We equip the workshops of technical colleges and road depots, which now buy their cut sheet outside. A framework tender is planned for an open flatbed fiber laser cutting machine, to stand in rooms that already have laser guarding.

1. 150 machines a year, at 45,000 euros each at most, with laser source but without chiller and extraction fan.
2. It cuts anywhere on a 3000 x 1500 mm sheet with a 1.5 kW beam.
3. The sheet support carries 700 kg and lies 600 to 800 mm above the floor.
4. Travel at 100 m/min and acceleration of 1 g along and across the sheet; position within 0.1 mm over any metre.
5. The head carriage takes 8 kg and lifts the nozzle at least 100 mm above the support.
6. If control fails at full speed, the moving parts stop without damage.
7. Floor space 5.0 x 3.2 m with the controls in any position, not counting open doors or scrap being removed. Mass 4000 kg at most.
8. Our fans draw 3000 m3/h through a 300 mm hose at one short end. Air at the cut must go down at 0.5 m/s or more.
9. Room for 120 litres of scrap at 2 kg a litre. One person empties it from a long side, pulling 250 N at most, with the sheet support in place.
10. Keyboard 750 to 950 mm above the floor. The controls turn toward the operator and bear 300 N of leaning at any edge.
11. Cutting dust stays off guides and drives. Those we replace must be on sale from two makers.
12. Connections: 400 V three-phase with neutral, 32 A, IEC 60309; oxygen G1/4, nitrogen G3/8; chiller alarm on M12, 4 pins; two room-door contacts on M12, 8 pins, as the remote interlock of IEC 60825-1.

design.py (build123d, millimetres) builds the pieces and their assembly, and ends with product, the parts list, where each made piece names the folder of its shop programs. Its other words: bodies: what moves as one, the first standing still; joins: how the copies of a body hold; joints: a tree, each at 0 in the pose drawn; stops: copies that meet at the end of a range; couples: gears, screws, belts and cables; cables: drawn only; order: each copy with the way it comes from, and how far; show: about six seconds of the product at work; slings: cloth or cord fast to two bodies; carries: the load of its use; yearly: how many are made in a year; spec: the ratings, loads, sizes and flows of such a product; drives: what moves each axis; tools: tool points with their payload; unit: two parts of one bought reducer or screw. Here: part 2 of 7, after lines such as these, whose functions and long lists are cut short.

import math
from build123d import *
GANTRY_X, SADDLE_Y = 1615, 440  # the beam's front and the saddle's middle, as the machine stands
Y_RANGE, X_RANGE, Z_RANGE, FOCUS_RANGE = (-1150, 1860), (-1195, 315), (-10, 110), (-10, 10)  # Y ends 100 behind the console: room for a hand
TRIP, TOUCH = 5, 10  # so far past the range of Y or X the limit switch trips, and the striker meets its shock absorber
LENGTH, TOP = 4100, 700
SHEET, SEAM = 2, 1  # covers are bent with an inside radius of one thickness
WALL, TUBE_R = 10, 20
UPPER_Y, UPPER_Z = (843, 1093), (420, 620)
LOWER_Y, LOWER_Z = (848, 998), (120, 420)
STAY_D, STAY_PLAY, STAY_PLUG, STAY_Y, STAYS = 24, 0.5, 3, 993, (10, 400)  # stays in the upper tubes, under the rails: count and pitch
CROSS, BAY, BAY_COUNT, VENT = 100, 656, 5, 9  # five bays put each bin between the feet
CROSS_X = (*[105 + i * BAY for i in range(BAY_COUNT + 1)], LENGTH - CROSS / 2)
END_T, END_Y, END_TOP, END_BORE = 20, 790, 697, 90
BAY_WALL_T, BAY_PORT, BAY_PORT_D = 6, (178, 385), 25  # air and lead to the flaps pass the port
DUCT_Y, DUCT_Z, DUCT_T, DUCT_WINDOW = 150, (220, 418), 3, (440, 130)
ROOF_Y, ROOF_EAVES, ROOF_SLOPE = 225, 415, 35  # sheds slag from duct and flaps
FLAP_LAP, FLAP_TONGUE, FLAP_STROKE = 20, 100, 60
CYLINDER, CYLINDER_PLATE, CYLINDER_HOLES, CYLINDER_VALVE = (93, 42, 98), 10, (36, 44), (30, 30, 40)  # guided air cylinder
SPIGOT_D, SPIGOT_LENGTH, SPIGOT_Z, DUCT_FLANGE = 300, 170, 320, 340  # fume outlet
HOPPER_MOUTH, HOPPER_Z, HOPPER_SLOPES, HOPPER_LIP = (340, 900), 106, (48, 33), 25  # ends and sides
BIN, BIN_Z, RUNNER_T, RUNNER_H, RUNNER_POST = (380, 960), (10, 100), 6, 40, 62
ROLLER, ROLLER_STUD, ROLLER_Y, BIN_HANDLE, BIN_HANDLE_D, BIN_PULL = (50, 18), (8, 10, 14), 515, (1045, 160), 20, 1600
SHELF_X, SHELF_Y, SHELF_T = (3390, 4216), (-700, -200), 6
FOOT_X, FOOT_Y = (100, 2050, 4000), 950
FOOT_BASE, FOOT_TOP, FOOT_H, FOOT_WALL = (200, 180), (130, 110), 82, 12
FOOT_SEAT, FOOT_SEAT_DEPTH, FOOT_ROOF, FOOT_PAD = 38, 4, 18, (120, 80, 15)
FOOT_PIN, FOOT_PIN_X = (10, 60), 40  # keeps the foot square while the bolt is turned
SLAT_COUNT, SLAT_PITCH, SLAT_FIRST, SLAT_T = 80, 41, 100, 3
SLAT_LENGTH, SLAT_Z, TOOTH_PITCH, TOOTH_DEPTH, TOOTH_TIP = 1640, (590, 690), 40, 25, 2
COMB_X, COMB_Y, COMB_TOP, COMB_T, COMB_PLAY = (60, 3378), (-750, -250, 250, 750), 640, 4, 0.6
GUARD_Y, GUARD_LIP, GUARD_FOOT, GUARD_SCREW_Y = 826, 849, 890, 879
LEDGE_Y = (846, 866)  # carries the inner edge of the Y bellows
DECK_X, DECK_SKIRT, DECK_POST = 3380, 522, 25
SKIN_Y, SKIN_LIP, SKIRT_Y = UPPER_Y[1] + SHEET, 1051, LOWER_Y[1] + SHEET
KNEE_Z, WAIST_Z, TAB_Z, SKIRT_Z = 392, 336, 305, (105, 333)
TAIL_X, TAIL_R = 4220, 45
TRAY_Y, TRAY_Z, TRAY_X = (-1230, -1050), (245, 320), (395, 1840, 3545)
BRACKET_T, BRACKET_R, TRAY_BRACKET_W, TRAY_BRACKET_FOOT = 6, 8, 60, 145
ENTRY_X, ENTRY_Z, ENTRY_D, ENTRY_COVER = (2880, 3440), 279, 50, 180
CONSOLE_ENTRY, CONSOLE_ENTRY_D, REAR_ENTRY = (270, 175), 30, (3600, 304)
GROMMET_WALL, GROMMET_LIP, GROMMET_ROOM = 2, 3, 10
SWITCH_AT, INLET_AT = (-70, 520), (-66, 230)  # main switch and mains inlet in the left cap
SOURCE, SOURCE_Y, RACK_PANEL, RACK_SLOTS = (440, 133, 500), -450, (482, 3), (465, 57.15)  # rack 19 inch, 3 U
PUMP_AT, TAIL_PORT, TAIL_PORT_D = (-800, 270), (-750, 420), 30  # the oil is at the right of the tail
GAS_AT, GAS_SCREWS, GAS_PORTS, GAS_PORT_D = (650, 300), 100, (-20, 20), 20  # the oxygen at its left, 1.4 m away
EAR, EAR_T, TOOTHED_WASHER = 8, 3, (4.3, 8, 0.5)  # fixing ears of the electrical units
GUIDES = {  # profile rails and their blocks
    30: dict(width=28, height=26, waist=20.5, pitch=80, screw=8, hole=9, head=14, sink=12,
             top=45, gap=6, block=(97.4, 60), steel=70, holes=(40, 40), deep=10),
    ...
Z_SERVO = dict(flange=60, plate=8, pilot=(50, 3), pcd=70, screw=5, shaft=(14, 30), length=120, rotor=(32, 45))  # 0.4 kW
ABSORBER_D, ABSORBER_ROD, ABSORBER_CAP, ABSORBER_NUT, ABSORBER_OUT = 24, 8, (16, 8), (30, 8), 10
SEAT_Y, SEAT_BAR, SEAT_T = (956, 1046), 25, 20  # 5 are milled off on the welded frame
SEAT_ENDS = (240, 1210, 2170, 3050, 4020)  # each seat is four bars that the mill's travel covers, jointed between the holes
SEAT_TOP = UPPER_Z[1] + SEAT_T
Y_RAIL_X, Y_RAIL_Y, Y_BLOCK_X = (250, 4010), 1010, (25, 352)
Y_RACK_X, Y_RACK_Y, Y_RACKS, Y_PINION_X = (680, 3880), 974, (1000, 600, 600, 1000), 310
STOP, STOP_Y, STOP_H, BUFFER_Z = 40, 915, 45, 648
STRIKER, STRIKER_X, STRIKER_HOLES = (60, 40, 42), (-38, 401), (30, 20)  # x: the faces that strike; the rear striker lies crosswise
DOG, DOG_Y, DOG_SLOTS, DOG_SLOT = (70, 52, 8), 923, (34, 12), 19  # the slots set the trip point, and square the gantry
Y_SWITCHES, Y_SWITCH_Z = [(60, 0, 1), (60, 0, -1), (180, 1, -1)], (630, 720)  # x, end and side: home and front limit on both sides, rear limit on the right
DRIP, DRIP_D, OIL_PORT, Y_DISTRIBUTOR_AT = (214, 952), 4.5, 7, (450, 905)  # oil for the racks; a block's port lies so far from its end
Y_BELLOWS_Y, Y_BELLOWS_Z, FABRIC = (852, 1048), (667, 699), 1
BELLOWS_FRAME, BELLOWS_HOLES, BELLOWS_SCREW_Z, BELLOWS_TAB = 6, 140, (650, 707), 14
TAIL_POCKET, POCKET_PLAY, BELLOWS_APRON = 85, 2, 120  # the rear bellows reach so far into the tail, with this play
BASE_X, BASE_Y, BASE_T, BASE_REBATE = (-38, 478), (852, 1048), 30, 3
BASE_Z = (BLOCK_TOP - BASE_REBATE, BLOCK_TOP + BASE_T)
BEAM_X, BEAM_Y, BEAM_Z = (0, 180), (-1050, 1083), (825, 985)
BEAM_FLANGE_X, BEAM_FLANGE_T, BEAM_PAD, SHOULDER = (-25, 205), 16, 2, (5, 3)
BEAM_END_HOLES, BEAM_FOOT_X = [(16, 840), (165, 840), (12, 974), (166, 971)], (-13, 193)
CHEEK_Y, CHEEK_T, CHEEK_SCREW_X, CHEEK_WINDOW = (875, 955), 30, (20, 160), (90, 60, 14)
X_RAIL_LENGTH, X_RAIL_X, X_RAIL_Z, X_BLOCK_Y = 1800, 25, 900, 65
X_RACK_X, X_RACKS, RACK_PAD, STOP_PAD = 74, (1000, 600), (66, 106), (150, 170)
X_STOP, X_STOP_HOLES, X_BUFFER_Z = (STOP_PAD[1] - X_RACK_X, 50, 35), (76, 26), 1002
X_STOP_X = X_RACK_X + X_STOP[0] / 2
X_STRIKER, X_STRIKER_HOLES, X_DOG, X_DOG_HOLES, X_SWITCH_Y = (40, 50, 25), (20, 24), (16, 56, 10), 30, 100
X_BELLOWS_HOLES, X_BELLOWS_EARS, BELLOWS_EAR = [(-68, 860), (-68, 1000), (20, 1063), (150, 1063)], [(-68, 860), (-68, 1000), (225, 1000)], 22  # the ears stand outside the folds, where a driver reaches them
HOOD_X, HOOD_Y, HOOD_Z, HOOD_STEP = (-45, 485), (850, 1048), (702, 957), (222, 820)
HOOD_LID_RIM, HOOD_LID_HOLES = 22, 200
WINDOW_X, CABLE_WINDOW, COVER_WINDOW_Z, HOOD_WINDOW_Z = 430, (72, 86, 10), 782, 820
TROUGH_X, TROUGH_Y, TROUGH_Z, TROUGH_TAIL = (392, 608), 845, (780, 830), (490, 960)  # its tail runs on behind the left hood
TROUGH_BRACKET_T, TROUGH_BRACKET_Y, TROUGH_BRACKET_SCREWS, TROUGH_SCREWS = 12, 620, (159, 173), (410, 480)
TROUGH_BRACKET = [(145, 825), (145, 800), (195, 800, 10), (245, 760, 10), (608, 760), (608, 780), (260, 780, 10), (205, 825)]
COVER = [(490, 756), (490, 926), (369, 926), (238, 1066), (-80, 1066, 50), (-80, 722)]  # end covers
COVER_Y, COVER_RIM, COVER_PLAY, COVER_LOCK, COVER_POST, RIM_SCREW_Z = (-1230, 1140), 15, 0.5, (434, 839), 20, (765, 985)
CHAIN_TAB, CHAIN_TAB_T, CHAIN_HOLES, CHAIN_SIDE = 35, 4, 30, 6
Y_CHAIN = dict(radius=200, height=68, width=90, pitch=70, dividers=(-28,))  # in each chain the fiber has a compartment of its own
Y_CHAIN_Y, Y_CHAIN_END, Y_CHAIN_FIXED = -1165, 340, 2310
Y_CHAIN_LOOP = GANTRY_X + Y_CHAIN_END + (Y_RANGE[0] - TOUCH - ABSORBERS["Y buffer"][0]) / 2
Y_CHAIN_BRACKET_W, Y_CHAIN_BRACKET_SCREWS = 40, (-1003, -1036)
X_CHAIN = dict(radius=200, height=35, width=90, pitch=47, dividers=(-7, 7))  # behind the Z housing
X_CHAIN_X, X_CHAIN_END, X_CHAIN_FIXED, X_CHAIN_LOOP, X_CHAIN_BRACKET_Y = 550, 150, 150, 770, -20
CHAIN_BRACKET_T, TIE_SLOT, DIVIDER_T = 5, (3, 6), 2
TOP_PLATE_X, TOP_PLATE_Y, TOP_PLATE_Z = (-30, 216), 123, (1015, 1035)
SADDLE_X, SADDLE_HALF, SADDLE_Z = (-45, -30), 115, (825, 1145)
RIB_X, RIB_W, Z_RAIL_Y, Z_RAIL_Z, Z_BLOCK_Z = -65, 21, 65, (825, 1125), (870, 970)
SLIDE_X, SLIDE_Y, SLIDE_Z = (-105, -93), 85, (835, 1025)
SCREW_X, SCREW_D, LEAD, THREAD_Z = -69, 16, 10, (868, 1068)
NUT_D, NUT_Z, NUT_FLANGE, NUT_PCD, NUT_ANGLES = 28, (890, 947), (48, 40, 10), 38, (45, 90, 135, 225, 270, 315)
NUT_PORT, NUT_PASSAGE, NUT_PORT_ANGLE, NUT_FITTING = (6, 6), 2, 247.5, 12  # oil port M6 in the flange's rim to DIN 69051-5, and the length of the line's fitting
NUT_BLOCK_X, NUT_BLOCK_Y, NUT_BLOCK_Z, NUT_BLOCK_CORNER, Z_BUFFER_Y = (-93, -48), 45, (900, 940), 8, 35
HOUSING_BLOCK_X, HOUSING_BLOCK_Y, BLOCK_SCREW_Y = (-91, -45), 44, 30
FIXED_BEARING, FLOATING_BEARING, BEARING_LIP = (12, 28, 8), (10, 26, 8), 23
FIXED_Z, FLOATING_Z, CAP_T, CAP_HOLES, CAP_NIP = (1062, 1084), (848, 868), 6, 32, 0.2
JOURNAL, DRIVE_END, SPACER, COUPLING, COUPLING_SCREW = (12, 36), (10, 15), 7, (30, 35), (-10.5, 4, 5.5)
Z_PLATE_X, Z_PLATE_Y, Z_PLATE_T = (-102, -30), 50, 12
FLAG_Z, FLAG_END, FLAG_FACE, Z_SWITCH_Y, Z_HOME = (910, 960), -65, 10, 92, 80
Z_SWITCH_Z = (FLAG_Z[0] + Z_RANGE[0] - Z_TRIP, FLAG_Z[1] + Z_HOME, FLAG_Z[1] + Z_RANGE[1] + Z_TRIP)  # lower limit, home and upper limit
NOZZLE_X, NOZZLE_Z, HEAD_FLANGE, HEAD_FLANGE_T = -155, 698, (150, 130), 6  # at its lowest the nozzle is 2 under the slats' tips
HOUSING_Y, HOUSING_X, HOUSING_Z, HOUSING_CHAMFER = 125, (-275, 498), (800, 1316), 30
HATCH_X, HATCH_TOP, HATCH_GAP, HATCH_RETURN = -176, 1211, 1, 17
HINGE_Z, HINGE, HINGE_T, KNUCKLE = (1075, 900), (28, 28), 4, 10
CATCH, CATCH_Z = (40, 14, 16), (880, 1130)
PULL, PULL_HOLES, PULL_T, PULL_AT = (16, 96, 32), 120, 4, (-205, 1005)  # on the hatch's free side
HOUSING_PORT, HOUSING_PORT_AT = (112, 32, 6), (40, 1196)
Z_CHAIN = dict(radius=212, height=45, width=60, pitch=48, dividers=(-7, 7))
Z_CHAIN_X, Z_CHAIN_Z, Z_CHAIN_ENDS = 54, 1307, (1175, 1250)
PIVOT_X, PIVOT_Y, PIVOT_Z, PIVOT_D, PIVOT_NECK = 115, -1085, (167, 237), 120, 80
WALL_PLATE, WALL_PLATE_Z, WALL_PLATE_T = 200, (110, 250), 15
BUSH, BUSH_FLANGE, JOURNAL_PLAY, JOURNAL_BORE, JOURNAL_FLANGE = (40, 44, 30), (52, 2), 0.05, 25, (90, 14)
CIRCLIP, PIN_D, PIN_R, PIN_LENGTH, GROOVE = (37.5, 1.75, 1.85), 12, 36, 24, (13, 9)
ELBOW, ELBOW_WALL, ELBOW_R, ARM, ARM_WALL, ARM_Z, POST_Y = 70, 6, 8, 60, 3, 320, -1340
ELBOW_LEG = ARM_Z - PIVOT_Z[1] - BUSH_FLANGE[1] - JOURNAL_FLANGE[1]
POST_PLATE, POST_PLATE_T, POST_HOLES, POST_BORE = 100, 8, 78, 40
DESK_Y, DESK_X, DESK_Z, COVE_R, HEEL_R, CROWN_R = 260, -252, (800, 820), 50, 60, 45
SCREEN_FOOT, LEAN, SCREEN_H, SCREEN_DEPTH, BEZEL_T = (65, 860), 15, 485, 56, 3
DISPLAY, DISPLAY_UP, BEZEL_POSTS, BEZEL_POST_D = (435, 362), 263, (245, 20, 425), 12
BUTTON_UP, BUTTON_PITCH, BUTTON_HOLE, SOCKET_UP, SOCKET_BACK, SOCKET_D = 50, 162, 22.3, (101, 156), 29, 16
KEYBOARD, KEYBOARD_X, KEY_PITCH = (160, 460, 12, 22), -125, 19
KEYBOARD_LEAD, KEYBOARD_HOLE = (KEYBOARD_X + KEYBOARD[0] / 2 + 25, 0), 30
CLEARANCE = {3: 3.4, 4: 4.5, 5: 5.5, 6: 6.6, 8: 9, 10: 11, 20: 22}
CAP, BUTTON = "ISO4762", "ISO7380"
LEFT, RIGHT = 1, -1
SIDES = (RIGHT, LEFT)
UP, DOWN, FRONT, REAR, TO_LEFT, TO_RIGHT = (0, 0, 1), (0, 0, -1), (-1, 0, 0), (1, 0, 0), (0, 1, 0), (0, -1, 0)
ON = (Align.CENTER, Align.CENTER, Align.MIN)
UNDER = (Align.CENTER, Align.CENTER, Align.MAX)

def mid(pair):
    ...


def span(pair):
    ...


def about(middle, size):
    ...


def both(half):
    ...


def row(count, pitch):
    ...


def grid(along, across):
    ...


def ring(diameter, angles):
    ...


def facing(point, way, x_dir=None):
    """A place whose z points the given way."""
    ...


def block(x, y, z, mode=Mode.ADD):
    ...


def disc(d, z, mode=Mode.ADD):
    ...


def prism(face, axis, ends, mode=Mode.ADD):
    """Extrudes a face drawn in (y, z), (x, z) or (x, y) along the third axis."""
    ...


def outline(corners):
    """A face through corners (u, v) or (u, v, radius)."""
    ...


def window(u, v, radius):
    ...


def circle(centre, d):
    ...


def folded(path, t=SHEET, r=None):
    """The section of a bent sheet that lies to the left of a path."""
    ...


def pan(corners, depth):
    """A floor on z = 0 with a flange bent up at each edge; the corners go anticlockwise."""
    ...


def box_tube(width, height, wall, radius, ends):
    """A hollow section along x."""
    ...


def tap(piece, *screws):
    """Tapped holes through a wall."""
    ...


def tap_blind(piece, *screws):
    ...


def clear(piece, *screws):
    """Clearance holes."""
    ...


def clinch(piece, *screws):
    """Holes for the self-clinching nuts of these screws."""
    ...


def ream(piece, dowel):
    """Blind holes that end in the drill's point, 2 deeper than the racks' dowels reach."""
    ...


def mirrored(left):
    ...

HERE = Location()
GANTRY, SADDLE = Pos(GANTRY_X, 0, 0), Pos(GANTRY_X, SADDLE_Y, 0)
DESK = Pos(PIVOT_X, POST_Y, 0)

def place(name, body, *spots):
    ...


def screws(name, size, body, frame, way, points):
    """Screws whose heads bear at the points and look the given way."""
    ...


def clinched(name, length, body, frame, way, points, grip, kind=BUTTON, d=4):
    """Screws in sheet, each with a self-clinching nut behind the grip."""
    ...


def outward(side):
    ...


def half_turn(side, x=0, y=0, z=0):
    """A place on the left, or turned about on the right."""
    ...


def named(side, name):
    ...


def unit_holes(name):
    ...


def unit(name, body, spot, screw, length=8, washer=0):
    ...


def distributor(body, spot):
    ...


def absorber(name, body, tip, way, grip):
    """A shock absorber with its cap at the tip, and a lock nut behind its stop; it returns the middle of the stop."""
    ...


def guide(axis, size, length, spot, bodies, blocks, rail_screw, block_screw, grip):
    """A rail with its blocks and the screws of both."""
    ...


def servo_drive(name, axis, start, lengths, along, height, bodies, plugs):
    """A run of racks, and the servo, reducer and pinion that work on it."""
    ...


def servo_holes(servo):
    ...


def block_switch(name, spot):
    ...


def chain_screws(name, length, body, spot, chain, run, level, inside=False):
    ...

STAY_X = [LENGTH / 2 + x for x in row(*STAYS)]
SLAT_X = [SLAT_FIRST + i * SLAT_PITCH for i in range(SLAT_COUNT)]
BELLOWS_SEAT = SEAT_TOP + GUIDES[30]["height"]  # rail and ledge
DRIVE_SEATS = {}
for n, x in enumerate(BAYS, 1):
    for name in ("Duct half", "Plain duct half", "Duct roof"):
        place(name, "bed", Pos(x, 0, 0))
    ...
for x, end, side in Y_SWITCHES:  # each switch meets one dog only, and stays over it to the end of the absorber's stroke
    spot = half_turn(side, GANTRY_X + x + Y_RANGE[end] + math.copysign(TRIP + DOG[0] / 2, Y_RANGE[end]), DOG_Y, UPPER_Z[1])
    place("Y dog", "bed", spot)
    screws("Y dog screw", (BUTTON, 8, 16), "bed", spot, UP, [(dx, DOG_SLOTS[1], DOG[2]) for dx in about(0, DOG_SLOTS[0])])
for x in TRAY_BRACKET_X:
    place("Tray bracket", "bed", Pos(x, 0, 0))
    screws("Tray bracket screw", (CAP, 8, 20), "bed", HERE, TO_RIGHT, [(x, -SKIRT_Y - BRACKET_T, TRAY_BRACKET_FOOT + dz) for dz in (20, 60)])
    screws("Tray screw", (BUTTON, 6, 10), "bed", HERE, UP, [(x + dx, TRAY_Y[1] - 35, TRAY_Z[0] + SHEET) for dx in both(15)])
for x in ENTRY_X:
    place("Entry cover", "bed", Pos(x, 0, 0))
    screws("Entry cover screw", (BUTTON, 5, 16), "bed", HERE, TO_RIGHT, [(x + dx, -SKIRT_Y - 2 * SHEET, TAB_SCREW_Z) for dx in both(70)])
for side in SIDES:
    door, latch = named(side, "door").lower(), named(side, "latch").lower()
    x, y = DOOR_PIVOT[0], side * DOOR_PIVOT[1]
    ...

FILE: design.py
SWITCH_SEAT, INLET_SEAT = facing((SWITCH_AT[0], SKIN_Y, SWITCH_AT[1]), TO_LEFT), facing((INLET_AT[0], SKIRT_Y, INLET_AT[1]), TO_LEFT)
place("Main switch", "bed", SWITCH_SEAT * Pos(0, 0, -SHEET))
place("Main switch knob", "bed", SWITCH_SEAT)
place("Mains inlet", "bed", INLET_SEAT)
screws("Main switch screw", (BUTTON, 4, 16), "bed", SWITCH_SEAT, UP, [(x, y, 4) for x, y in grid(48, 48)])
clinched("Inlet", 10, "bed", INLET_SEAT, UP, [(x, y, 5) for x, y in grid(60, 60)], 5 + SHEET)
SOURCE_Z = DUCT_Z[0] + SHELF_T + SOURCE[1] / 2  # the source slides in on its shelf; its panel, the pump and the gas valves are outside the tail
SOURCE_SEAT, PUMP_SEAT, GAS_SEAT = (facing((TAIL_X, *at), REAR, TO_LEFT) for at in ((SOURCE_Y, SOURCE_Z), PUMP_AT, GAS_AT))
for name, spot in (("Laser source", SOURCE_SEAT), ("Oil pump", PUMP_SEAT), ("Gas valve block", GAS_SEAT)):
    place(name, "bed", spot)
clinched("Source", 12, "bed", SOURCE_SEAT, UP, [(x, y, RACK_PANEL[1]) for x, y in grid(*RACK_SLOTS)], RACK_PANEL[1] + SHEET, d=6)
clinched("Pump", 10, "bed", PUMP_SEAT, UP, [(x, y, EAR_T) for x, y in unit_holes("Oil pump")], EAR_T + SHEET)
screws("Valve screw", (BUTTON, 5, 10), "bed", GAS_SEAT, DOWN, [(x, 0, -SHEET) for x in about(0, GAS_SCREWS)])

# Y axis and gantry
for side in (LEFT, RIGHT):
    guide("Y", 30, span(Y_RAIL_X), Pos(mid(Y_RAIL_X), side * Y_RAIL_Y, SEAT_TOP), ("bed", "gantry"),
          [GANTRY_X + x - mid(Y_RAIL_X) for x in Y_BLOCK_X], 30, 30, 21)
    start = Y_RACK_X[1] if side == LEFT else Y_RACK_X[0]
    drive = named(side, "").lower() + "Y"
    DRIVE_SEATS[drive] = servo_drive(drive, "Y", half_turn(-side, start, -Y_RACK_Y, SEAT_TOP), Y_RACKS, abs(GANTRY_X + Y_PINION_X - start),
                                     BASE_Z[1] - SEAT_TOP, ("bed", "gantry"), 90 + 90 * side)
    place(named(side, "base"), "gantry", GANTRY)
    place(named(side, "hood"), "gantry", GANTRY)
    screws("Hood screw", (BUTTON, 4, 10), "gantry", GANTRY, outward(-side), [(x, side * HOOD_Y[0], BASE_Z[1] - 6) for x in (-10, 210, 440)])
    lid_seat = GANTRY * half_turn(side, mid((HOOD_STEP[0], HOOD_X[1])))
    place("Hood lid", "gantry", lid_seat)
    clinched("Hood lid", 8, "gantry", lid_seat, TO_RIGHT, [(x, HOOD_Y[0] - SHEET, HOOD_Z[1] - 14) for x in about(0, HOOD_LID_HOLES)], 2 * SHEET)
    place("Window grommet", "gantry", GANTRY * facing((WINDOW_X, side * HOOD_Y[0], HOOD_WINDOW_Z), outward(-side)))
    distributor("gantry", GANTRY * facing((Y_DISTRIBUTOR_AT[0], side * Y_DISTRIBUTOR_AT[1], BASE_Z[1]), UP, TO_LEFT))
    for y in CHEEK_Y:
        place("Cheek", "gantry", GANTRY * Pos(0, side * y, 0))
        screws("Cheek screw", (CAP, 10, 40), "gantry", GANTRY, DOWN, [(x, side * y, BASE_Z[0] + 11) for x in CHEEK_SCREW_X])
        screws("Beam screw", (CAP, 10, 35), "gantry", GANTRY, UP, [(x, side * y, BEAM_Z[0] + BEAM_FLANGE_T) for x in BEAM_FOOT_X])
    for x, turn in ((STRIKER_X[0] + STRIKER[0] / 2, 0), (STRIKER_X[1] - STRIKER[1] / 2, 90)):
        spot = GANTRY * Location((x, side * STOP_Y, BASE_Z[0]), (0, 0, turn))
        place("Striker", "gantry", spot)
        screws("Striker screw", (CAP, 8, 40), "gantry", spot, UP, [(dx, dy, span(BASE_Z) - 9) for dx, dy in grid(*STRIKER_HOLES)])
    place("Front Y bellows", "gantry", Pos(0, side * mid(Y_BELLOWS_Y), 0))
    place("Rear Y bellows", "gantry", Location((LENGTH, side * mid(Y_BELLOWS_Y), 0), (0, 0, 180)))
    for end, base, way in zip((0, LENGTH), BASE_X, (FRONT, REAR)):
        across = about(side * mid(Y_BELLOWS_Y), BELLOWS_HOLES)
        screws("Bellows anchor screw", (CAP, 4, 16), "bed", HERE, (-way[0], 0, 0), [(end - way[0] * BELLOWS_FRAME, y, BELLOWS_SCREW_Z[0]) for y in across])
        screws("Y bellows screw", (BUTTON, 4, 10), "gantry", GANTRY, way, [(base + way[0] * SHEET, y, BELLOWS_SCREW_Z[1]) for y in across])
    beam_end, lid = BEAM_Y[side > 0], COVER_Y[side > 0]
    place("Cover wall", "gantry", GANTRY * Pos(0, beam_end + side * SHEET / 2, 0))
    place(named(side, "cover band"), "gantry", GANTRY)
    place(named(side, "cover post"), "gantry", GANTRY * facing((COVER_LOCK[0], lid - side * SHEET, COVER_LOCK[1]), outward(side)))
    place(named(side, "cover lid"), "gantry", GANTRY * Pos(0, lid - side * SHEET / 2, 0))
    place("Cover rim", "gantry", GANTRY * Pos(0, lid - side * (SHEET + COVER_RIM / 2), 0))
    screws("Cover wall screw", (CAP, 8, 16), "gantry", GANTRY, outward(side), [(x, beam_end + side * SHEET, z) for x, z in BEAM_END_HOLES])
    screws("Cover lid screw", (CAP, 10, 20), "gantry", GANTRY, outward(side), [(COVER_LOCK[0], lid, COVER_LOCK[1])])
    clinched("Rim", 8, "gantry", GANTRY, FRONT, [(COVER[-1][0], lid - side * (SHEET + COVER_RIM / 2), z) for z in RIM_SCREW_Z], 2 * SHEET + COVER_PLAY)
    reach = span(X_RANGE) / 2  # from the middle of the bed
    stop = absorber("X buffer", "gantry", GANTRY * Pos(X_STOP_X, side * (reach + TOP_PLATE_Y + TOUCH), X_BUFFER_Z), outward(-side), X_STOP[1])
    place("X stop", "gantry", Pos(stop.X, stop.Y, BEAM_Z[1]))
    screws("X stop screw", (CAP, 8, 40), "gantry", Pos(stop.X, stop.Y, BEAM_Z[1]), UP, [(x, y, X_STOP[2] - 9) for x, y in grid(*X_STOP_HOLES)])
    spot = GANTRY * Pos(mid(STOP_PAD), side * (reach + X_SWITCH_Y + TRIP + X_DOG[1] / 2), BEAM_Z[1])
    place("X dog", "gantry", spot)
    screws("X dog screw", (CAP, 5, 16), "gantry", spot, UP, [(0, y, X_DOG[2] - 5.5) for y in about(0, X_DOG_HOLES)])
    place(named(side, "X bellows"), "saddle", SADDLE * Pos(0, side * HOUSING_Y, 0))
    clinched("X bellows anchor", 12, "gantry", GANTRY, outward(-side), [(x, beam_end - side * BELLOWS_FRAME, z) for x, z in X_BELLOWS_EARS], BELLOWS_FRAME + SHEET)
    clinched("X bellows", 12, "saddle", SADDLE, outward(side), [(x, side * (HOUSING_Y + BELLOWS_FRAME), z) for x, z in X_BELLOWS_HOLES], BELLOWS_FRAME + SHEET)
for name in ("Beam", "Trough", "Y chain bracket", "Tail rim"):
    place(name, "gantry", GANTRY)
for x, _, side in Y_SWITCHES:
    place("Y switch", "gantry", GANTRY * Pos(x, side * STOP_Y, Y_SWITCH_Z[0]))
    place("Y switch nut", "gantry", *[GANTRY * facing((x, side * STOP_Y, z), way) for z, way in zip(BASE_Z, (DOWN, UP))])
place("Window grommet", "gantry", GANTRY * facing((WINDOW_X, BEAM_Y[0] - SHEET, COVER_WINDOW_Z), TO_RIGHT))
screws("Y chain bracket screw", (CAP, 8, 25), "gantry", GANTRY, UP, [(Y_CHAIN_END + CHAIN_TAB / 2, y, BASE_Z[1] + BRACKET_T) for y in Y_CHAIN_BRACKET_SCREWS])
for y in (X_CHAIN_FIXED - CHAIN_TAB / 2, *both(TROUGH_BRACKET_Y)):
    place("Trough bracket", "gantry", GANTRY * Pos(0, y, 0))
    screws("Trough bracket screw", (CAP, 6, 40), "gantry", GANTRY, DOWN, [(x, y, TROUGH_BRACKET[1][1]) for x in TROUGH_BRACKET_SCREWS])
    screws("Trough screw", (BUTTON, 5, 10), "gantry", GANTRY, UP, [(x, y, TROUGH_Z[0] + SHEET) for x in TROUGH_SCREWS])
Y_CHAIN_SEAT = Pos(Y_CHAIN_LOOP, Y_CHAIN_Y, TRAY_Z[0] + SHEET + Y_CHAIN["height"] / 2 + Y_CHAIN["radius"])
Y_CHAIN_RUNS = (Y_CHAIN_FIXED - Y_CHAIN_LOOP, GANTRY_X + Y_CHAIN_END - Y_CHAIN_LOOP)
place("Y chain", "gantry", Y_CHAIN_SEAT)
chain_screws("Y chain anchor screw", 12, "bed", Y_CHAIN_SEAT, Y_CHAIN, Y_CHAIN_RUNS[0], -1)
chain_screws("Y chain screw", 10, "gantry", Y_CHAIN_SEAT, Y_CHAIN, Y_CHAIN_RUNS[1], 1)

# X axis and saddle
X_BLOCKS = about(SADDLE_Y, 2 * X_BLOCK_Y)
guide("X", 20, X_RAIL_LENGTH, GANTRY * facing((X_RAIL_X, 0, BEAM_Z[1]), UP, TO_LEFT), ("gantry", "saddle"), X_BLOCKS, 20, 16, 10.5)
guide("X", 20, X_RAIL_LENGTH, GANTRY * facing((BEAM_X[0], 0, X_RAIL_Z), FRONT, TO_LEFT), ("gantry", "saddle"), X_BLOCKS, 20, 16, 10.5)
DRIVE_SEATS["X"] = servo_drive("X", "X", GANTRY * Location((X_RACK_X, sum(X_RACKS) / 2, BEAM_Z[1]), (0, 0, -90)), X_RACKS,
                               sum(X_RACKS) / 2 - SADDLE_Y, TOP_PLATE_Z[1] - BEAM_Z[1], ("gantry", "saddle"), 180)
for name in ("Top plate", "Saddle plate", "X chain bracket", "Left housing side", "Right housing side", "Housing back", "Chain bridge", "Brow fascia"):
    place(name, "saddle", SADDLE)
screws("Saddle screw", (CAP, 6, 25), "saddle", SADDLE, FRONT, [(SADDLE_X[0] + 6.5, y, mid(TOP_PLATE_Z)) for y in (-95, -42, -14, 14, 42, 95)])
for side in SIDES:
    block_switch("X switch", SADDLE * facing((mid(STOP_PAD) + 11, side * X_SWITCH_Y, TOP_PLATE_Z[0]), DOWN))
    spot = SADDLE * Pos(X_STOP_X, side * (TOP_PLATE_Y - X_STRIKER[1] / 2), TOP_PLATE_Z[0])
    place("X striker", "saddle", spot)
    screws("X striker screw", (CAP, 8, 25), "saddle", spot, UP, [(x, y, span(TOP_PLATE_Z) - 9) for x, y in grid(*X_STRIKER_HOLES)])
X_CHAIN_Z = TROUGH_Z[0] + SHEET + X_CHAIN["height"] / 2 + X_CHAIN["radius"]
X_CHAIN_SEAT = GANTRY * Location((X_CHAIN_X, X_CHAIN_LOOP, X_CHAIN_Z), (0, 0, -90))
X_CHAIN_RUNS = (X_CHAIN_LOOP - X_CHAIN_FIXED, X_CHAIN_LOOP - SADDLE_Y - X_CHAIN_END)
place("X chain", "saddle", X_CHAIN_SEAT)
chain_screws("X chain anchor screw", 16, "gantry", X_CHAIN_SEAT, X_CHAIN, X_CHAIN_RUNS[0], -1)
chain_screws("X chain screw", 10, "saddle", X_CHAIN_SEAT, X_CHAIN, X_CHAIN_RUNS[1], 1)
SENSOR_BOX_AT, DISTRIBUTOR_AT, Z_DISTRIBUTOR_Z = (SADDLE_X[1], 55, 1095), (SADDLE_X[1], -75, 1125), 920
unit("Sensor box", "saddle", SADDLE * facing(SENSOR_BOX_AT, REAR, TO_LEFT), "Box screw", 10)
distributor("saddle", SADDLE * facing(DISTRIBUTOR_AT, REAR, TO_RIGHT))

# Z axis and head
SPINDLE = SADDLE * Pos(SCREW_X, 0, 0)
Z_MOTOR_Z = SADDLE_Z[1] + Z_PLATE_T
for side in SIDES:
    guide("Z", 15, span(Z_RAIL_Z), SADDLE * facing((RIB_X, side * Z_RAIL_Y, mid(Z_RAIL_Z)), FRONT), ("saddle", "slide"),
          [z - mid(Z_RAIL_Z) for z in Z_BLOCK_Z], 20, 12, 7.5)
for name in ("Fixed bearing block", "Floating bearing block", "Bearing cap", "Z motor plate"):
    place(name, "saddle", SPINDLE)
screws("Bearing block screw", (CAP, 6, 50), "saddle", SADDLE, FRONT,
       [(HOUSING_BLOCK_X[0] + 7, y, mid(z)) for y in both(BLOCK_SCREW_Y) for z in (FIXED_Z, FLOATING_Z)])
screws("Bearing cap screw", (CAP, 4, 16), "saddle", SPINDLE, UP, [(x, y, FIXED_Z[1] + CAP_T) for x, y in grid(CAP_HOLES, CAP_HOLES)])
screws("Z motor plate screw", (CAP, 6, 25), "saddle", SADDLE, UP, [(mid(SADDLE_X), y, Z_MOTOR_Z) for y in both(Z_PLATE_Y - 9)])
screws("Z motor screw", (CAP, 5, 16), "saddle", SPINDLE, UP, [(x, y, Z_MOTOR_Z + Z_SERVO["plate"]) for x, y in servo_holes(Z_SERVO)])
place("Z motor", "saddle", SPINDLE * Location((0, 0, Z_MOTOR_Z), (0, 0, 90)))
place("Z motor rotor", "Z screw", SPINDLE * Pos(0, 0, Z_MOTOR_Z))
place("Ball screw", "Z screw", SPINDLE * Pos(0, 0, THREAD_Z[0]))
for ring_name, body in (("inner ring", "Z screw"), ("outer ring", "saddle")):
    place(f"Fixed bearing {ring_name}", body, *[SPINDLE * Pos(0, 0, THREAD_Z[1] + i * FIXED_BEARING[2]) for i in range(2)])
    place(f"Floating bearing {ring_name}", body, SPINDLE * Pos(0, 0, THREAD_Z[0] - FLOATING_BEARING[2]))
place("Bearing spacer", "Z screw", SPINDLE * Pos(0, 0, FIXED_Z[1]))
place("Bearing nut", "Z screw", SPINDLE * Pos(0, 0, FIXED_Z[1] + SPACER))
COUPLING_SEAT = SPINDLE * Pos(0, 0, THREAD_Z[1] + JOURNAL[1] + 2)
COUPLING_SPOTS = [(*COUPLING_SCREW[:2], z) for z in (COUPLING_SCREW[2], COUPLING[1] - COUPLING_SCREW[2])]
place("Coupling", "Z screw", COUPLING_SEAT)
screws("Coupling screw", (CAP, 3, 12), "Z screw", COUPLING_SEAT, TO_LEFT, COUPLING_SPOTS)
NUT_SEAT = SPINDLE * Pos(0, 0, NUT_Z[0])
NUT_PORT_SEAT = Rot(0, 0, NUT_PORT_ANGLE) * facing((NUT_FLANGE[0] / 2, 0, NUT_FLANGE[2] / 2), REAR)
place("Ball nut", "slide", NUT_SEAT)
place("Nut block", "slide", SPINDLE)
screws("Ball nut screw", (CAP, 5, 20), "slide", SPINDLE, DOWN, [(x, y, NUT_Z[0]) for x, y in ring(NUT_PCD, NUT_ANGLES)])
place("Upper Z buffer", "slide", SPINDLE * Pos(0, Z_BUFFER_Y, NUT_BLOCK_Z[1]))
place("Lower Z buffer", "slide", SPINDLE * facing((0, -Z_BUFFER_Y, NUT_BLOCK_Z[0]), DOWN))
for name in ("Z slide", "Z flag", "Z chain bracket"):
    place(name, "slide", SADDLE)
screws("Nut block screw", (CAP, 6, 16), "slide", SADDLE, FRONT, [(SLIDE_X[0] + 6.5, y, mid(NUT_BLOCK_Z) + dz) for y, dz in grid(60, 20)])
screws("Flag screw", (CAP, 3, 8), "slide", SADDLE, TO_LEFT, [(mid(SLIDE_X), SLIDE_Y + SHEET, z) for z in about(mid(FLAG_Z), 16)])
distributor("slide", SADDLE * facing((mid(SLIDE_X), -SLIDE_Y, Z_DISTRIBUTOR_Z), TO_RIGHT, DOWN))
screws("Z chain bracket screw", (CAP, 6, 16), "slide", SADDLE, FRONT, [(SLIDE_X[0] - CHAIN_BRACKET_T, y, SLIDE_Z[1] - 15) for y in both(20)])
for z in Z_SWITCH_Z:
    block_switch("Z switch", SADDLE * facing((SADDLE_X[0], Z_SWITCH_Y, z), FRONT, TO_LEFT))
HEAD = SADDLE * Pos(NOZZLE_X, 0, NOZZLE_Z)
for name in ("Cutting head", "Collimating lens", "Protective window", "Ceramic ring", "Lock ring", "Nozzle", "Height preamplifier", "Fiber plug"):
    place(name, "slide", HEAD)
place("Lens cell", "lens", HEAD)
place("Focus lens", "lens", HEAD)
screws("Head screw", (CAP, 6, 16), "slide", SADDLE, FRONT, [(SLIDE_X[0] - HEAD_FLANGE_T, y, z) for y in both(Z_RAIL_Y) for z in Z_BLOCK_Z])
Z_CHAIN_SEAT = SADDLE * Location((Z_CHAIN_X, 0, Z_CHAIN_Z), (0, 90, 0))
Z_CHAIN_RUNS = tuple(Z_CHAIN_Z - z for z in Z_CHAIN_ENDS)
Z_CHAIN_FACES = about(Z_CHAIN_X, 2 * Z_CHAIN["radius"] - Z_CHAIN["height"])
place("Z chain", "slide", Z_CHAIN_SEAT)
chain_screws("Z chain screw", 10, "slide", Z_CHAIN_SEAT, Z_CHAIN, Z_CHAIN_RUNS[0], -1, True)
chain_screws("Z chain anchor screw", 10, "saddle", Z_CHAIN_SEAT, Z_CHAIN, Z_CHAIN_RUNS[1], 1, True)

# Z housing
HINGE_Y = -HOUSING_Y - KNUCKLE / 2 - 1
HOUSING_PORT_SEAT = facing((HOUSING_X[1], *HOUSING_PORT_AT), REAR, TO_LEFT)
place("Housing grommet", "saddle", SADDLE * HOUSING_PORT_SEAT)
for name in ("Hatch", "Hatch fascia", "Hatch window"):
    place(name, "hatch", SADDLE)
for side in SIDES:
    screws("Housing screw", (BUTTON, 5, 12), "saddle", SADDLE, outward(side), [(x, side * HOUSING_Y, mid(TOP_PLATE_Z)) for x in (-12, 50, 180)])
    place(named(side, "housing lid"), "saddle", SADDLE * facing((0, 0, HOUSING_Z[1]), DOWN))
    clinched("Lid", 8, "saddle", SADDLE, outward(side), [(x, side * (HOUSING_Y + SHEET), HOUSING_Z[1] - 11) for x in (-210, 110, 440)], 2 * SHEET)
for z in HINGE_Z:
    spot = SADDLE * Pos(HATCH_X, HINGE_Y, z)
    place("Fixed hinge leaf", "saddle", spot)
    place("Moving hinge leaf", "hatch", spot)
    for name, body, x in (("Hinge", "saddle", HINGE[0] - 8), ("Hatch", "hatch", 8 - HINGE[0])):
        clinched(name, 10, body, spot, TO_RIGHT, [(x, -HINGE_Y - HOUSING_Y - HINGE_T, dz) for dz in both(7)], HINGE_T + SHEET)
for z in CATCH_Z:  # together 60 N, against 37 N when the hatch is moved at 1.5 g
    spot = SADDLE * facing((HATCH_X - HATCH_GAP + CATCH[0] / 2, TOP_PLATE_Y, z), TO_RIGHT)
    place("Magnetic catch", "saddle", spot)
    screws("Catch screw", (BUTTON, 4, 10), "saddle", spot, DOWN, [(x, 0, -SHEET) for x in both(10)])
PULL_SEAT = SADDLE * facing((PULL_AT[0], HOUSING_Y, PULL_AT[1]), TO_LEFT)
place("Hatch pull", "hatch", PULL_SEAT)
clinched("Pull", 10, "hatch", PULL_SEAT, UP, [(0, y, PULL_T) for y in about(0, PULL_HOLES)], PULL_T + SHEET)

# Console
PIVOT = Pos(PIVOT_X, PIVOT_Y, 0)
PLATE_Y = -SKIRT_Y - WALL_PLATE_T
JOURNAL_Z = PIVOT_Z[1] + BUSH_FLANGE[1]
SCREEN = DESK * Location((SCREEN_FOOT[0], 0, SCREEN_FOOT[1]), (0, LEAN, 0)) * facing((0, 0, 0), FRONT, TO_RIGHT)
place("Wall plate", "bed", Pos(PIVOT_X, PLATE_Y, 0))
place("Pivot bracket", "bed", PIVOT)
place("Pivot bush", "bed", PIVOT * Pos(0, 0, PIVOT_Z[1]), PIVOT * facing((0, 0, PIVOT_Z[0]), DOWN))
for name in ("Friction screw", "Friction tip"):
    place(name, "bed", PIVOT * facing(((BUSH[0] - JOURNAL_PLAY) / 2, 0, mid(PIVOT_Z)), REAR))
screws("Wall plate screw", (CAP, 10, 30), "bed", HERE, TO_RIGHT, [(x, PLATE_Y, z) for x in about(PIVOT_X, WALL_PLATE - 40) for z in (152, 228)])
screws("Pivot bracket screw", (CAP, 8, 25), "bed", HERE, TO_LEFT, [(PIVOT_X + x, PLATE_Y + 6.5, mid(PIVOT_Z) + z) for x, z in grid(50, 44)])
place("Journal", "console", PIVOT * Pos(0, 0, JOURNAL_Z))
place("Stop pin", "console", PIVOT * Pos(0, -PIN_R, JOURNAL_Z + JOURNAL_FLANGE[1] - PIN_LENGTH))
place("Circlip", "console", PIVOT * Pos(0, 0, PIVOT_Z[0] - BUSH_FLANGE[1] - 0.1 - CIRCLIP[2]))
for y, leg, other in ((PIVOT_Y, DOWN, TO_RIGHT), (PIVOT_Y, TO_RIGHT, DOWN), (POST_Y, TO_LEFT, UP), (POST_Y, UP, TO_LEFT)):
    place("Elbow leg", "console", facing((PIVOT_X, y, ARM_Z), other, leg))
place("Arm", "console", facing((PIVOT_X, PIVOT_Y - ELBOW_LEG, ARM_Z), UP, TO_RIGHT))
place("Post", "console", facing((PIVOT_X, POST_Y, ARM_Z + ELBOW_LEG), REAR))
place("Post plate", "console", DESK * Pos(0, 0, DESK_Z[0] - POST_PLATE_T))
place("Desk doubler", "console", DESK * Pos(0, 0, DESK_Z[0] + SHEET))
screws("Desk screw", (CAP, 6, 20), "console", DESK, DOWN, [(x, y, DESK_Z[0] - POST_PLATE_T) for x, y in grid(POST_HOLES, POST_HOLES)])
place("Desk top", "console", DESK)
place("Desk back", "console", DESK)
for side in SIDES:
    place(named(side, "desk cheek"), "console", DESK * Pos(0, side * (DESK_Y - SHEET / 2), 0))
place("Keyboard", "console", DESK * Pos(KEYBOARD_X, 0, DESK_Z[1]))

place("Desk grommet", "console", DESK * Pos(*KEYBOARD_LEAD, DESK_Z[1]))
place("Bezel", "console", SCREEN)
BEZEL_SPOTS = [(x, up) for x in both(BEZEL_POSTS[0]) for up in BEZEL_POSTS[1:]]
place("Bezel post", "console", *[SCREEN * facing((x, up, SHEET - SCREEN_DEPTH), DOWN) for x, up in BEZEL_SPOTS])
screws("Bezel screw", (BUTTON, 5, 12), "console", SCREEN, DOWN, [(x, up, -SCREEN_DEPTH) for x, up in BEZEL_SPOTS])
place("Panel PC", "console", SCREEN * Pos(0, DISPLAY_UP, 0))
place("Display", "console", SCREEN * Pos(0, DISPLAY_UP, 0))
screws("Panel PC screw", (BUTTON, 4, 10), "console", SCREEN, DOWN, [(x, DISPLAY_UP + y, -SCREEN_DEPTH) for x, y in grid(100, 100)])  # VESA 100
for name, x in zip(("Push button", "Push button", "Emergency stop"), row(3, BUTTON_PITCH)):
    place(name, "console", SCREEN * Pos(x, BUTTON_UP, 0))
    place("Button nut", "console", SCREEN * facing((x, BUTTON_UP, -BEZEL_T), DOWN))
for up in SOCKET_UP:
    place("USB socket", "console", SCREEN * facing((DESK_Y, up, -SOCKET_BACK), REAR))
    place("USB socket nut", "console", SCREEN * facing((DESK_Y - SHEET, up, -SOCKET_BACK), FRONT))


# ================================================================ bed frame, welded
def upper_tube(side):
    name = named(side, "upper tube")
    with BuildPart() as tube:
        box_tube(span(UPPER_Y), span(UPPER_Z), WALL, TUBE_R, (0, LENGTH))
        tap(name, "Skin screw", "Guard screw", "Y dog screw")
        with Locations(*[(x, side * (STAY_Y - mid(UPPER_Y))) for x in STAY_X]):
            Cylinder((STAY_D + STAY_PLAY) / 2, span(UPPER_Z), mode=Mode.SUBTRACT)
    return tube.part


def make_left_upper_tube():
    return upper_tube(LEFT)


def make_right_upper_tube():
    return upper_tube(RIGHT)


def lower_tube(side):
    name = named(side, "lower tube")
    with BuildPart() as tube:
        box_tube(span(LOWER_Y), span(LOWER_Z), WALL, TUBE_R, (0, LENGTH))
        tap(name, "Tab screw", "Skirt screw")
        with Locations(*[(x, side * (FOOT_Y - mid(LOWER_Y)), -span(LOWER_Z) / 2) for x in FOOT_X]):
            Cylinder(20 / 2, 2 * WALL, align=ON, mode=Mode.SUBTRACT)  # M20, tapped in line with the foot pad
            with Locations((FOOT_PIN_X, 0)):
                Cylinder(CLEARANCE[FOOT_PIN[0]] / 2, 2 * WALL, align=ON, mode=Mode.SUBTRACT)
        if side == RIGHT:  # this tube is the cable duct
            tap(name, "Tray bracket screw", "Entry cover screw", "Wall plate screw")
            outer, z = (-span(LOWER_Y) / 2, 0), ENTRY_Z - mid(LOWER_Z)
            prism(circle((ENTRY_X[0], z), ENTRY_D), "y", outer, Mode.SUBTRACT)
            prism(circle((ENTRY_X[1], z), ENTRY_D), "y", about(0, span(LOWER_Y)), Mode.SUBTRACT)
            prism(circle((CONSOLE_ENTRY[0], CONSOLE_ENTRY[1] - mid(LOWER_Z)), CONSOLE_ENTRY_D), "y", outer, Mode.SUBTRACT)
            prism(circle((REAR_ENTRY[0], REAR_ENTRY[1] - mid(LOWER_Z)), ENTRY_D), "y", (0, span(LOWER_Y) / 2), Mode.SUBTRACT)
    return tube.part


def make_left_lower_tube():
    return lower_tube(LEFT)


def make_right_lower_tube():
    return lower_tube(RIGHT)


def make_tube_stiffener():
    with BuildPart() as stay:  # it passes through both walls, and is plug-welded from outside
        Cylinder(STAY_D / 2, span(UPPER_Z) - 2 * STAY_PLUG)
    return stay.part


def cross_tube(half_length, front=None):
    with BuildPart() as tube:
        box_tube(CROSS, CROSS, WALL, TUBE_R, both(half_length))
        prism(circle((half_length - CROSS, 0), VENT), "y", (-CROSS, 0), Mode.SUBTRACT)  # vent for welding
        if front:
            tap(front, "Cabinet screw")
    return tube.part


def make_upper_cross_tube():
    return cross_tube(UPPER_Y[0])


def make_lower_cross_tube():
    return cross_tube(LOWER_Y[0])


def make_front_upper_cross_tube():
    return cross_tube(UPPER_Y[0], "Front upper cross tube")


def make_front_lower_cross_tube():
    return cross_tube(LOWER_Y[0], "Front lower cross tube")


def make_end_plate():
    with BuildPart() as plate:
        prism(outline([(END_Y, LOWER_Z[0]), (LOWER_Y[1], LOWER_Z[0]), (LOWER_Y[1], WAIST_Z + WALL), (UPPER_Y[1], KNEE_Z + WALL),
                       (UPPER_Y[1], END_TOP), (END_Y, END_TOP)]), "x", about(0, END_T))
        prism(circle((mid(LOWER_Y), ENTRY_Z), END_BORE), "x", about(0, END_T), Mode.SUBTRACT)
        tap_blind("End plate", "Cap screw")
        for y in about(mid(Y_BELLOWS_Y), BELLOWS_HOLES):
            prism(circle((y, BELLOWS_SCREW_Z[0]), 4), "x", about(0, END_T), Mode.SUBTRACT)  # M4
    return plate.part


def make_rear_end_plate():
    with BuildPart() as plate:  # the rear bellows' end frame lies in the notch
        add(make_end_plate())
        block(about(0, END_T), about(mid(Y_BELLOWS_Y), span(Y_BELLOWS_Y) + 2 * POCKET_PLAY), (BELLOWS_SEAT - SHEET, END_TOP), Mode.SUBTRACT)
    return plate.part


def make_bay_wall():
    with BuildPart() as wall:
        block(about(0, BAY_WALL_T), (DUCT_Y, LOWER_Y[0]), (DUCT_Z[0], UPPER_Z[0]))
        prism(circle(BAY_PORT, BAY_PORT_D), "x", about(0, BAY_WALL_T), Mode.SUBTRACT)
    return wall.part


def duct_half(length):
    with BuildPart() as duct:
        prism(folded([(0, DUCT_Z[0]), (DUCT_Y, DUCT_Z[0]), (DUCT_Y, DUCT_Z[1]), (0, DUCT_Z[1])], DUCT_T), "x", about(0, length))
    return duct.part


def make_duct_half():
    with BuildPart() as duct:
        add(duct_half(BAY))
        prism(window(about(0, DUCT_WINDOW[0]), about(mid(DUCT_Z), DUCT_WINDOW[1]), TUBE_R), "y", (0, DUCT_Y), Mode.SUBTRACT)
        clinch("Duct half", "Cylinder screw")
    return duct.part


def make_plain_duct_half():
    return mirrored(duct_half(BAY))


def make_rear_duct_half():
    return duct_half(LENGTH - CROSS_X[-2])


def make_duct_roof():
    with BuildPart() as roof:
        ridge = ROOF_EAVES + ROOF_Y * math.tan(math.radians(ROOF_SLOPE))
        prism(folded([(-ROOF_Y, ROOF_EAVES), (0, ridge), (ROOF_Y, ROOF_EAVES)], DUCT_T), "x", about(0, BAY - CROSS))
    return roof.part


def make_flap():
    with BuildPart() as flap:  # the fan draws it tight on the duct
        width, height = (size + 2 * FLAP_LAP for size in DUCT_WINDOW)
        tongue = window(about(0, FLAP_TONGUE), (DUCT_Z[0] - CYLINDER[1], mid(DUCT_Z)), WALL)
        prism(window(about(0, width), about(mid(DUCT_Z), height), WALL) + tongue, "y", (DUCT_Y, DUCT_Y + DUCT_T))
        clear("Flap", "Flap screw")
    return flap.part


def make_duct_cap():
    with BuildPart() as cap:
        block((-DUCT_T, 0), both(DUCT_Y), DUCT_Z)
    return cap.part


def make_duct_flange():
    with BuildPart() as flange:
        with BuildSketch(Plane.YZ):
            RectangleRounded(DUCT_FLANGE, DUCT_FLANGE, TUBE_R)
            Circle(SPIGOT_D / 2 - SHEET, mode=Mode.SUBTRACT)
        extrude(amount=DUCT_T)
    return flange.part


def make_fume_spigot():
    with BuildPart() as spigot:  # for a 300 fume hose
        with BuildSketch(Plane.YZ):
            Circle(SPIGOT_D / 2)
            Circle(SPIGOT_D / 2 - SHEET, mode=Mode.SUBTRACT)
        extrude(amount=SPIGOT_LENGTH)
    return spigot.part


END_TILT, SIDE_TILT = (math.radians(slope) for slope in HOPPER_SLOPES)
HOPPER_END_RUN = ((BAY - BAY_WALL_T - HOPPER_MOUTH[0]) / 2 - DUCT_T * math.sin(END_TILT)) / math.cos(END_TILT)  # up the slope to the bay wall
VALLEY_RUN = HOPPER_END_RUN * math.sin(END_TILT) / math.sin(SIDE_TILT)  # up the side to where the end plate stops


def make_hopper_plate():
    mouth, top = HOPPER_MOUTH[0] / 2, HOPPER_MOUTH[0] / 2 + HOPPER_END_RUN * math.cos(END_TILT)
    slope = Plane((0, HOPPER_MOUTH[1] / 2, HOPPER_Z), REAR, (0, -math.sin(SIDE_TILT), math.cos(SIDE_TILT)))
    _, y, z = slope.from_local_coords((0, VALLEY_RUN, -DUCT_T))
    knee = z + (LOWER_Y[0] - y) * math.tan(SIDE_TILT)
    with BuildPart() as plate:  # its lip lies against the lower tube
        with BuildSketch(slope):
            Polygon((mouth, 0), (top, VALLEY_RUN), (-top, VALLEY_RUN), (-mouth, 0), align=None)
        extrude(amount=-DUCT_T)
        prism(folded([(y, z), (LOWER_Y[0], knee), (LOWER_Y[0], knee + HOPPER_LIP)], DUCT_T), "x", both(top))
    return plate.part


def make_hopper_end():
    mouth, top = HOPPER_MOUTH[1] / 2, HOPPER_MOUTH[1] / 2 + VALLEY_RUN * math.cos(SIDE_TILT)
    with BuildPart() as plate:
        with BuildSketch(Plane((HOPPER_MOUTH[0] / 2, 0, HOPPER_Z), TO_RIGHT, (-math.sin(END_TILT), 0, math.cos(END_TILT)))):
            Polygon((mouth, 0), (top, HOPPER_END_RUN), (-top, HOPPER_END_RUN), (-mouth, 0), align=None)
            with Locations((0, (DUCT_Z[0] - SEAM - HOPPER_Z) / math.sin(END_TILT))):  # the duct passes here
                Rectangle(2 * (DUCT_Y + SEAM), HOPPER_END_RUN, align=(Align.CENTER, Align.MIN), mode=Mode.SUBTRACT)
        extrude(amount=-DUCT_T)
    return plate.part


def make_source_shelf():
    with BuildPart() as shelf:
        block(SHELF_X, SHELF_Y, (0, SHELF_T))
    return shelf.part


def make_comb():
    with BuildPart() as comb:
        with BuildSketch(Plane.XZ):
            with Locations((COMB_X[0], UPPER_Z[0] + CROSS)):
                Rectangle(span(COMB_X), COMB_TOP - UPPER_Z[0] - CROSS, align=Align.MIN)
            with Locations(*[(x, SLAT_Z[0]) for x in SLAT_X]):
                Rectangle(SLAT_T + COMB_PLAY, span(SLAT_Z), align=(Align.CENTER, Align.MIN), mode=Mode.SUBTRACT)
        extrude(amount=COMB_T / 2, both=True)
    return comb.part


def make_deck_post():
    with BuildPart() as post:
        height = TOP - SHEET - UPPER_Z[0] - CROSS
        Box(DECK_POST, DECK_POST, height, align=ON)
        tap_blind("Deck post", "Deck screw")
    return post.part


def make_foot_pad():
    with BuildPart() as pad:
        Box(*FOOT_PAD, align=UNDER)
        Hole(20 / 2)  # M20
        with Locations((FOOT_PIN_X, 0)):
            Hole(CLEARANCE[FOOT_PIN[0]] / 2)
    return pad.part


def rail_seat(side, n):
    name, x = named(side, f"rail seat {n}"), about(0, SEAT_ENDS[n] - SEAT_ENDS[n - 1] - SEAM)
    with BuildPart() as seat:  # rack and rail are pushed against the two sides of its rib
        block(x, about(0, span(SEAT_Y)), (0, SEAT_T))
        block(x, [side * (y - mid(SEAT_Y)) for y in (Y_RACK_Y, Y_RAIL_Y - GUIDES[30]["width"] / 2)], (SEAT_T, SEAT_T + SHOULDER[1]))
        tap(name, "Y rail screw", "Y rack screw")
        ream(name, "Y rack dowel")
    return seat.part


def make_left_rail_seat_1():
    return rail_seat(LEFT, 1)


def make_left_rail_seat_2():
    return rail_seat(LEFT, 2)


def make_left_rail_seat_3():
    return rail_seat(LEFT, 3)


def make_left_rail_seat_4():
    return rail_seat(LEFT, 4)


def make_right_rail_seat_1():
    return rail_seat(RIGHT, 1)


def make_right_rail_seat_2():
    return rail_seat(RIGHT, 2)


def make_right_rail_seat_3():
    return rail_seat(RIGHT, 3)


def make_right_rail_seat_4():
    return rail_seat(RIGHT, 4)


def make_y_stop():
    with BuildPart() as stop:
        Box(STOP, STOP, STOP_H, align=ON)
        prism(circle((0, BUFFER_Z - UPPER_Z[1]), ABSORBER_D), "x", about(0, STOP), Mode.SUBTRACT)  # M24 x 1.5
    return stop.part


def make_y_dog():
    with BuildPart() as dog:
        with BuildSketch():
            RectangleRounded(*DOG[:2], 3)
            with Locations((0, DOG_SLOTS[1])), GridLocations(DOG_SLOTS[0], 0, 2, 1):
                SlotOverall(DOG_SLOT, CLEARANCE[8], mode=Mode.SUBTRACT)
        extrude(amount=DOG[2])
    return dog.part


# ================================================================ loose on the bed
def foot_block():
    with BuildPart() as body:
        for (length, width), z in ((FOOT_BASE, 0), (FOOT_TOP, FOOT_H)):
            with BuildSketch(Plane.XY.offset(z)):
                RectangleRounded(length, width, 4)
        loft()
    return body.part


def foot_core():
    with BuildPart() as core:
        for z in (0, FOOT_H - FOOT_ROOF):
            length, width = (a + (b - a) * z / FOOT_H - 2 * FOOT_WALL for a, b in zip(FOOT_BASE, FOOT_TOP))
            with BuildSketch(Plane.XY.offset(z)):
                RectangleRounded(length, width, FOOT_WALL)
        loft()
        fillet(core.edges().group_by(Axis.Z)[-1], FOOT_WALL / 2)
    return core.part


def make_foot():
    with BuildPart() as foot:
        add(foot_block())
        add(foot_core(), mode=Mode.SUBTRACT)
        disc(FOOT_SEAT, (FOOT_H - FOOT_SEAT_DEPTH, FOOT_H), Mode.SUBTRACT)
        with Locations((FOOT_PIN_X, 0, FOOT_H)):
            Hole(FOOT_PIN[0] / 2)
    return foot.part


def make_slat():
    with BuildPart() as slat:
        height, half = span(SLAT_Z), SLAT_LENGTH / 2
        teeth = [corner for y in row(SLAT_LENGTH // TOOTH_PITCH, -TOOTH_PITCH)
                 for corner in ((y + TOOTH_TIP / 2, height), (y - TOOTH_TIP / 2, height), (y - TOOTH_PITCH / 2, height - TOOTH_DEPTH))]
        prism(outline([(-half, 0), (half, 0), (half, height - TOOTH_DEPTH), *teeth]), "x", about(0, SLAT_T))
    return slat.part


def make_scrap_bin():
    with BuildPart() as tray:
        x, y = BIN[0] / 2, BIN[1] / 2
        pan([(x, -y), (x, y), (-x, y), (-x, -y)], span(BIN_Z))
    return tray.part


def make_bin_runner():
    with BuildPart() as runner:  # its post stops on the skirt, with the bin under its hopper
        tail, nose, low, high, top = -ROLLER_Y - ROLLER[0] / 2, SKIRT_Y + RUNNER_POST, BIN_Z[0], BIN_Z[0] + RUNNER_H, BIN_HANDLE[1] + BIN_HANDLE_D
        prism(outline([(tail, low, WALL), (nose, low, WALL), (nose, top, WALL), (SKIRT_Y, top, WALL), (SKIRT_Y, high, 2 * WALL), (tail, high, WALL)]), "x", about(0, RUNNER_T))
        for y in both(ROLLER_Y):
            prism(circle((y, ROLLER[0] / 2), ROLLER_STUD[0]), "x", about(0, RUNNER_T), Mode.SUBTRACT)  # M8
    return runner.part


def make_bin_handle():
    with BuildPart() as bar:
        prism(circle((0, 0), BIN_HANDLE_D), "x", about(0, BIN[0]))
    return bar.part


# ================================================================ bed covers
def make_rail_guard():
    with BuildPart() as guard:
        prism(folded([(GUARD_LIP, TOP), (GUARD_Y, TOP), (GUARD_Y, UPPER_Z[1]), (GUARD_FOOT, UPPER_Z[1])]), "x", about(0, LENGTH / 2 - SEAM))
        clear("Rail guard", "Guard screw")
    return guard.part


def make_bellows_ledge():
    with BuildPart() as ledge:
        (lip, web), top, foot = LEDGE_Y, BELLOWS_SEAT - SHEET, UPPER_Z[1] + SHEET
        prism(folded([(lip, top), (web, top), (web, foot), (GUARD_FOOT, foot)]), "x", about(0, LENGTH / 2 - SEAM))
        clear("Bellows ledge", "Guard screw")
    return ledge.part


def make_deck():
    with BuildPart() as deck:
        prism(folded([(LENGTH - SEAM, TOP), (DECK_X, TOP), (DECK_X, DECK_SKIRT)]), "y", both(GUARD_Y - SEAM))
        clear("Deck", "Deck screw")
    return deck.part


def skirt(side, end, x):
    name, y = named(side, f"{end} skirt"), (side * LOWER_Y[1], side * SKIRT_Y)
    with BuildPart() as plate:
        block(x, y, SKIRT_Z)
        clear(name, "Tab screw", "Skirt screw", "Tray bracket screw", "Entry cover screw", "Wall plate screw")
        if side == RIGHT:
            for centre, d in [((at, ENTRY_Z), ENTRY_D) for at in ENTRY_X] + [(CONSOLE_ENTRY, CONSOLE_ENTRY_D)]:
                prism(circle(centre, d + GROMMET_ROOM), "y", y, Mode.SUBTRACT)
    return plate.part


def make_left_front_skirt():
    return skirt(LEFT, "front", (SEAM, LENGTH / 2))


def make_right_front_skirt():
    return skirt(RIGHT, "front", (SEAM, LENGTH / 2))


def make_left_rear_skirt():
    return skirt(LEFT, "rear", (LENGTH / 2 + SEAM, LENGTH - SEAM))


def make_right_rear_skirt():
    return skirt(RIGHT, "rear", (LENGTH / 2 + SEAM, LENGTH - SEAM))


SKIN_SECTION = [(SKIRT_Y + SHEET, TAB_Z), (SKIRT_Y + SHEET, WAIST_Z), (SKIN_Y, KNEE_Z), (SKIN_Y, TOP), (SKIN_LIP, TOP)]
CAP_SECTION = [(SKIRT_Y, SKIRT_Z[0]), (SKIRT_Y, WAIST_Z), (SKIN_Y, KNEE_Z), (SKIN_Y, TOP)]
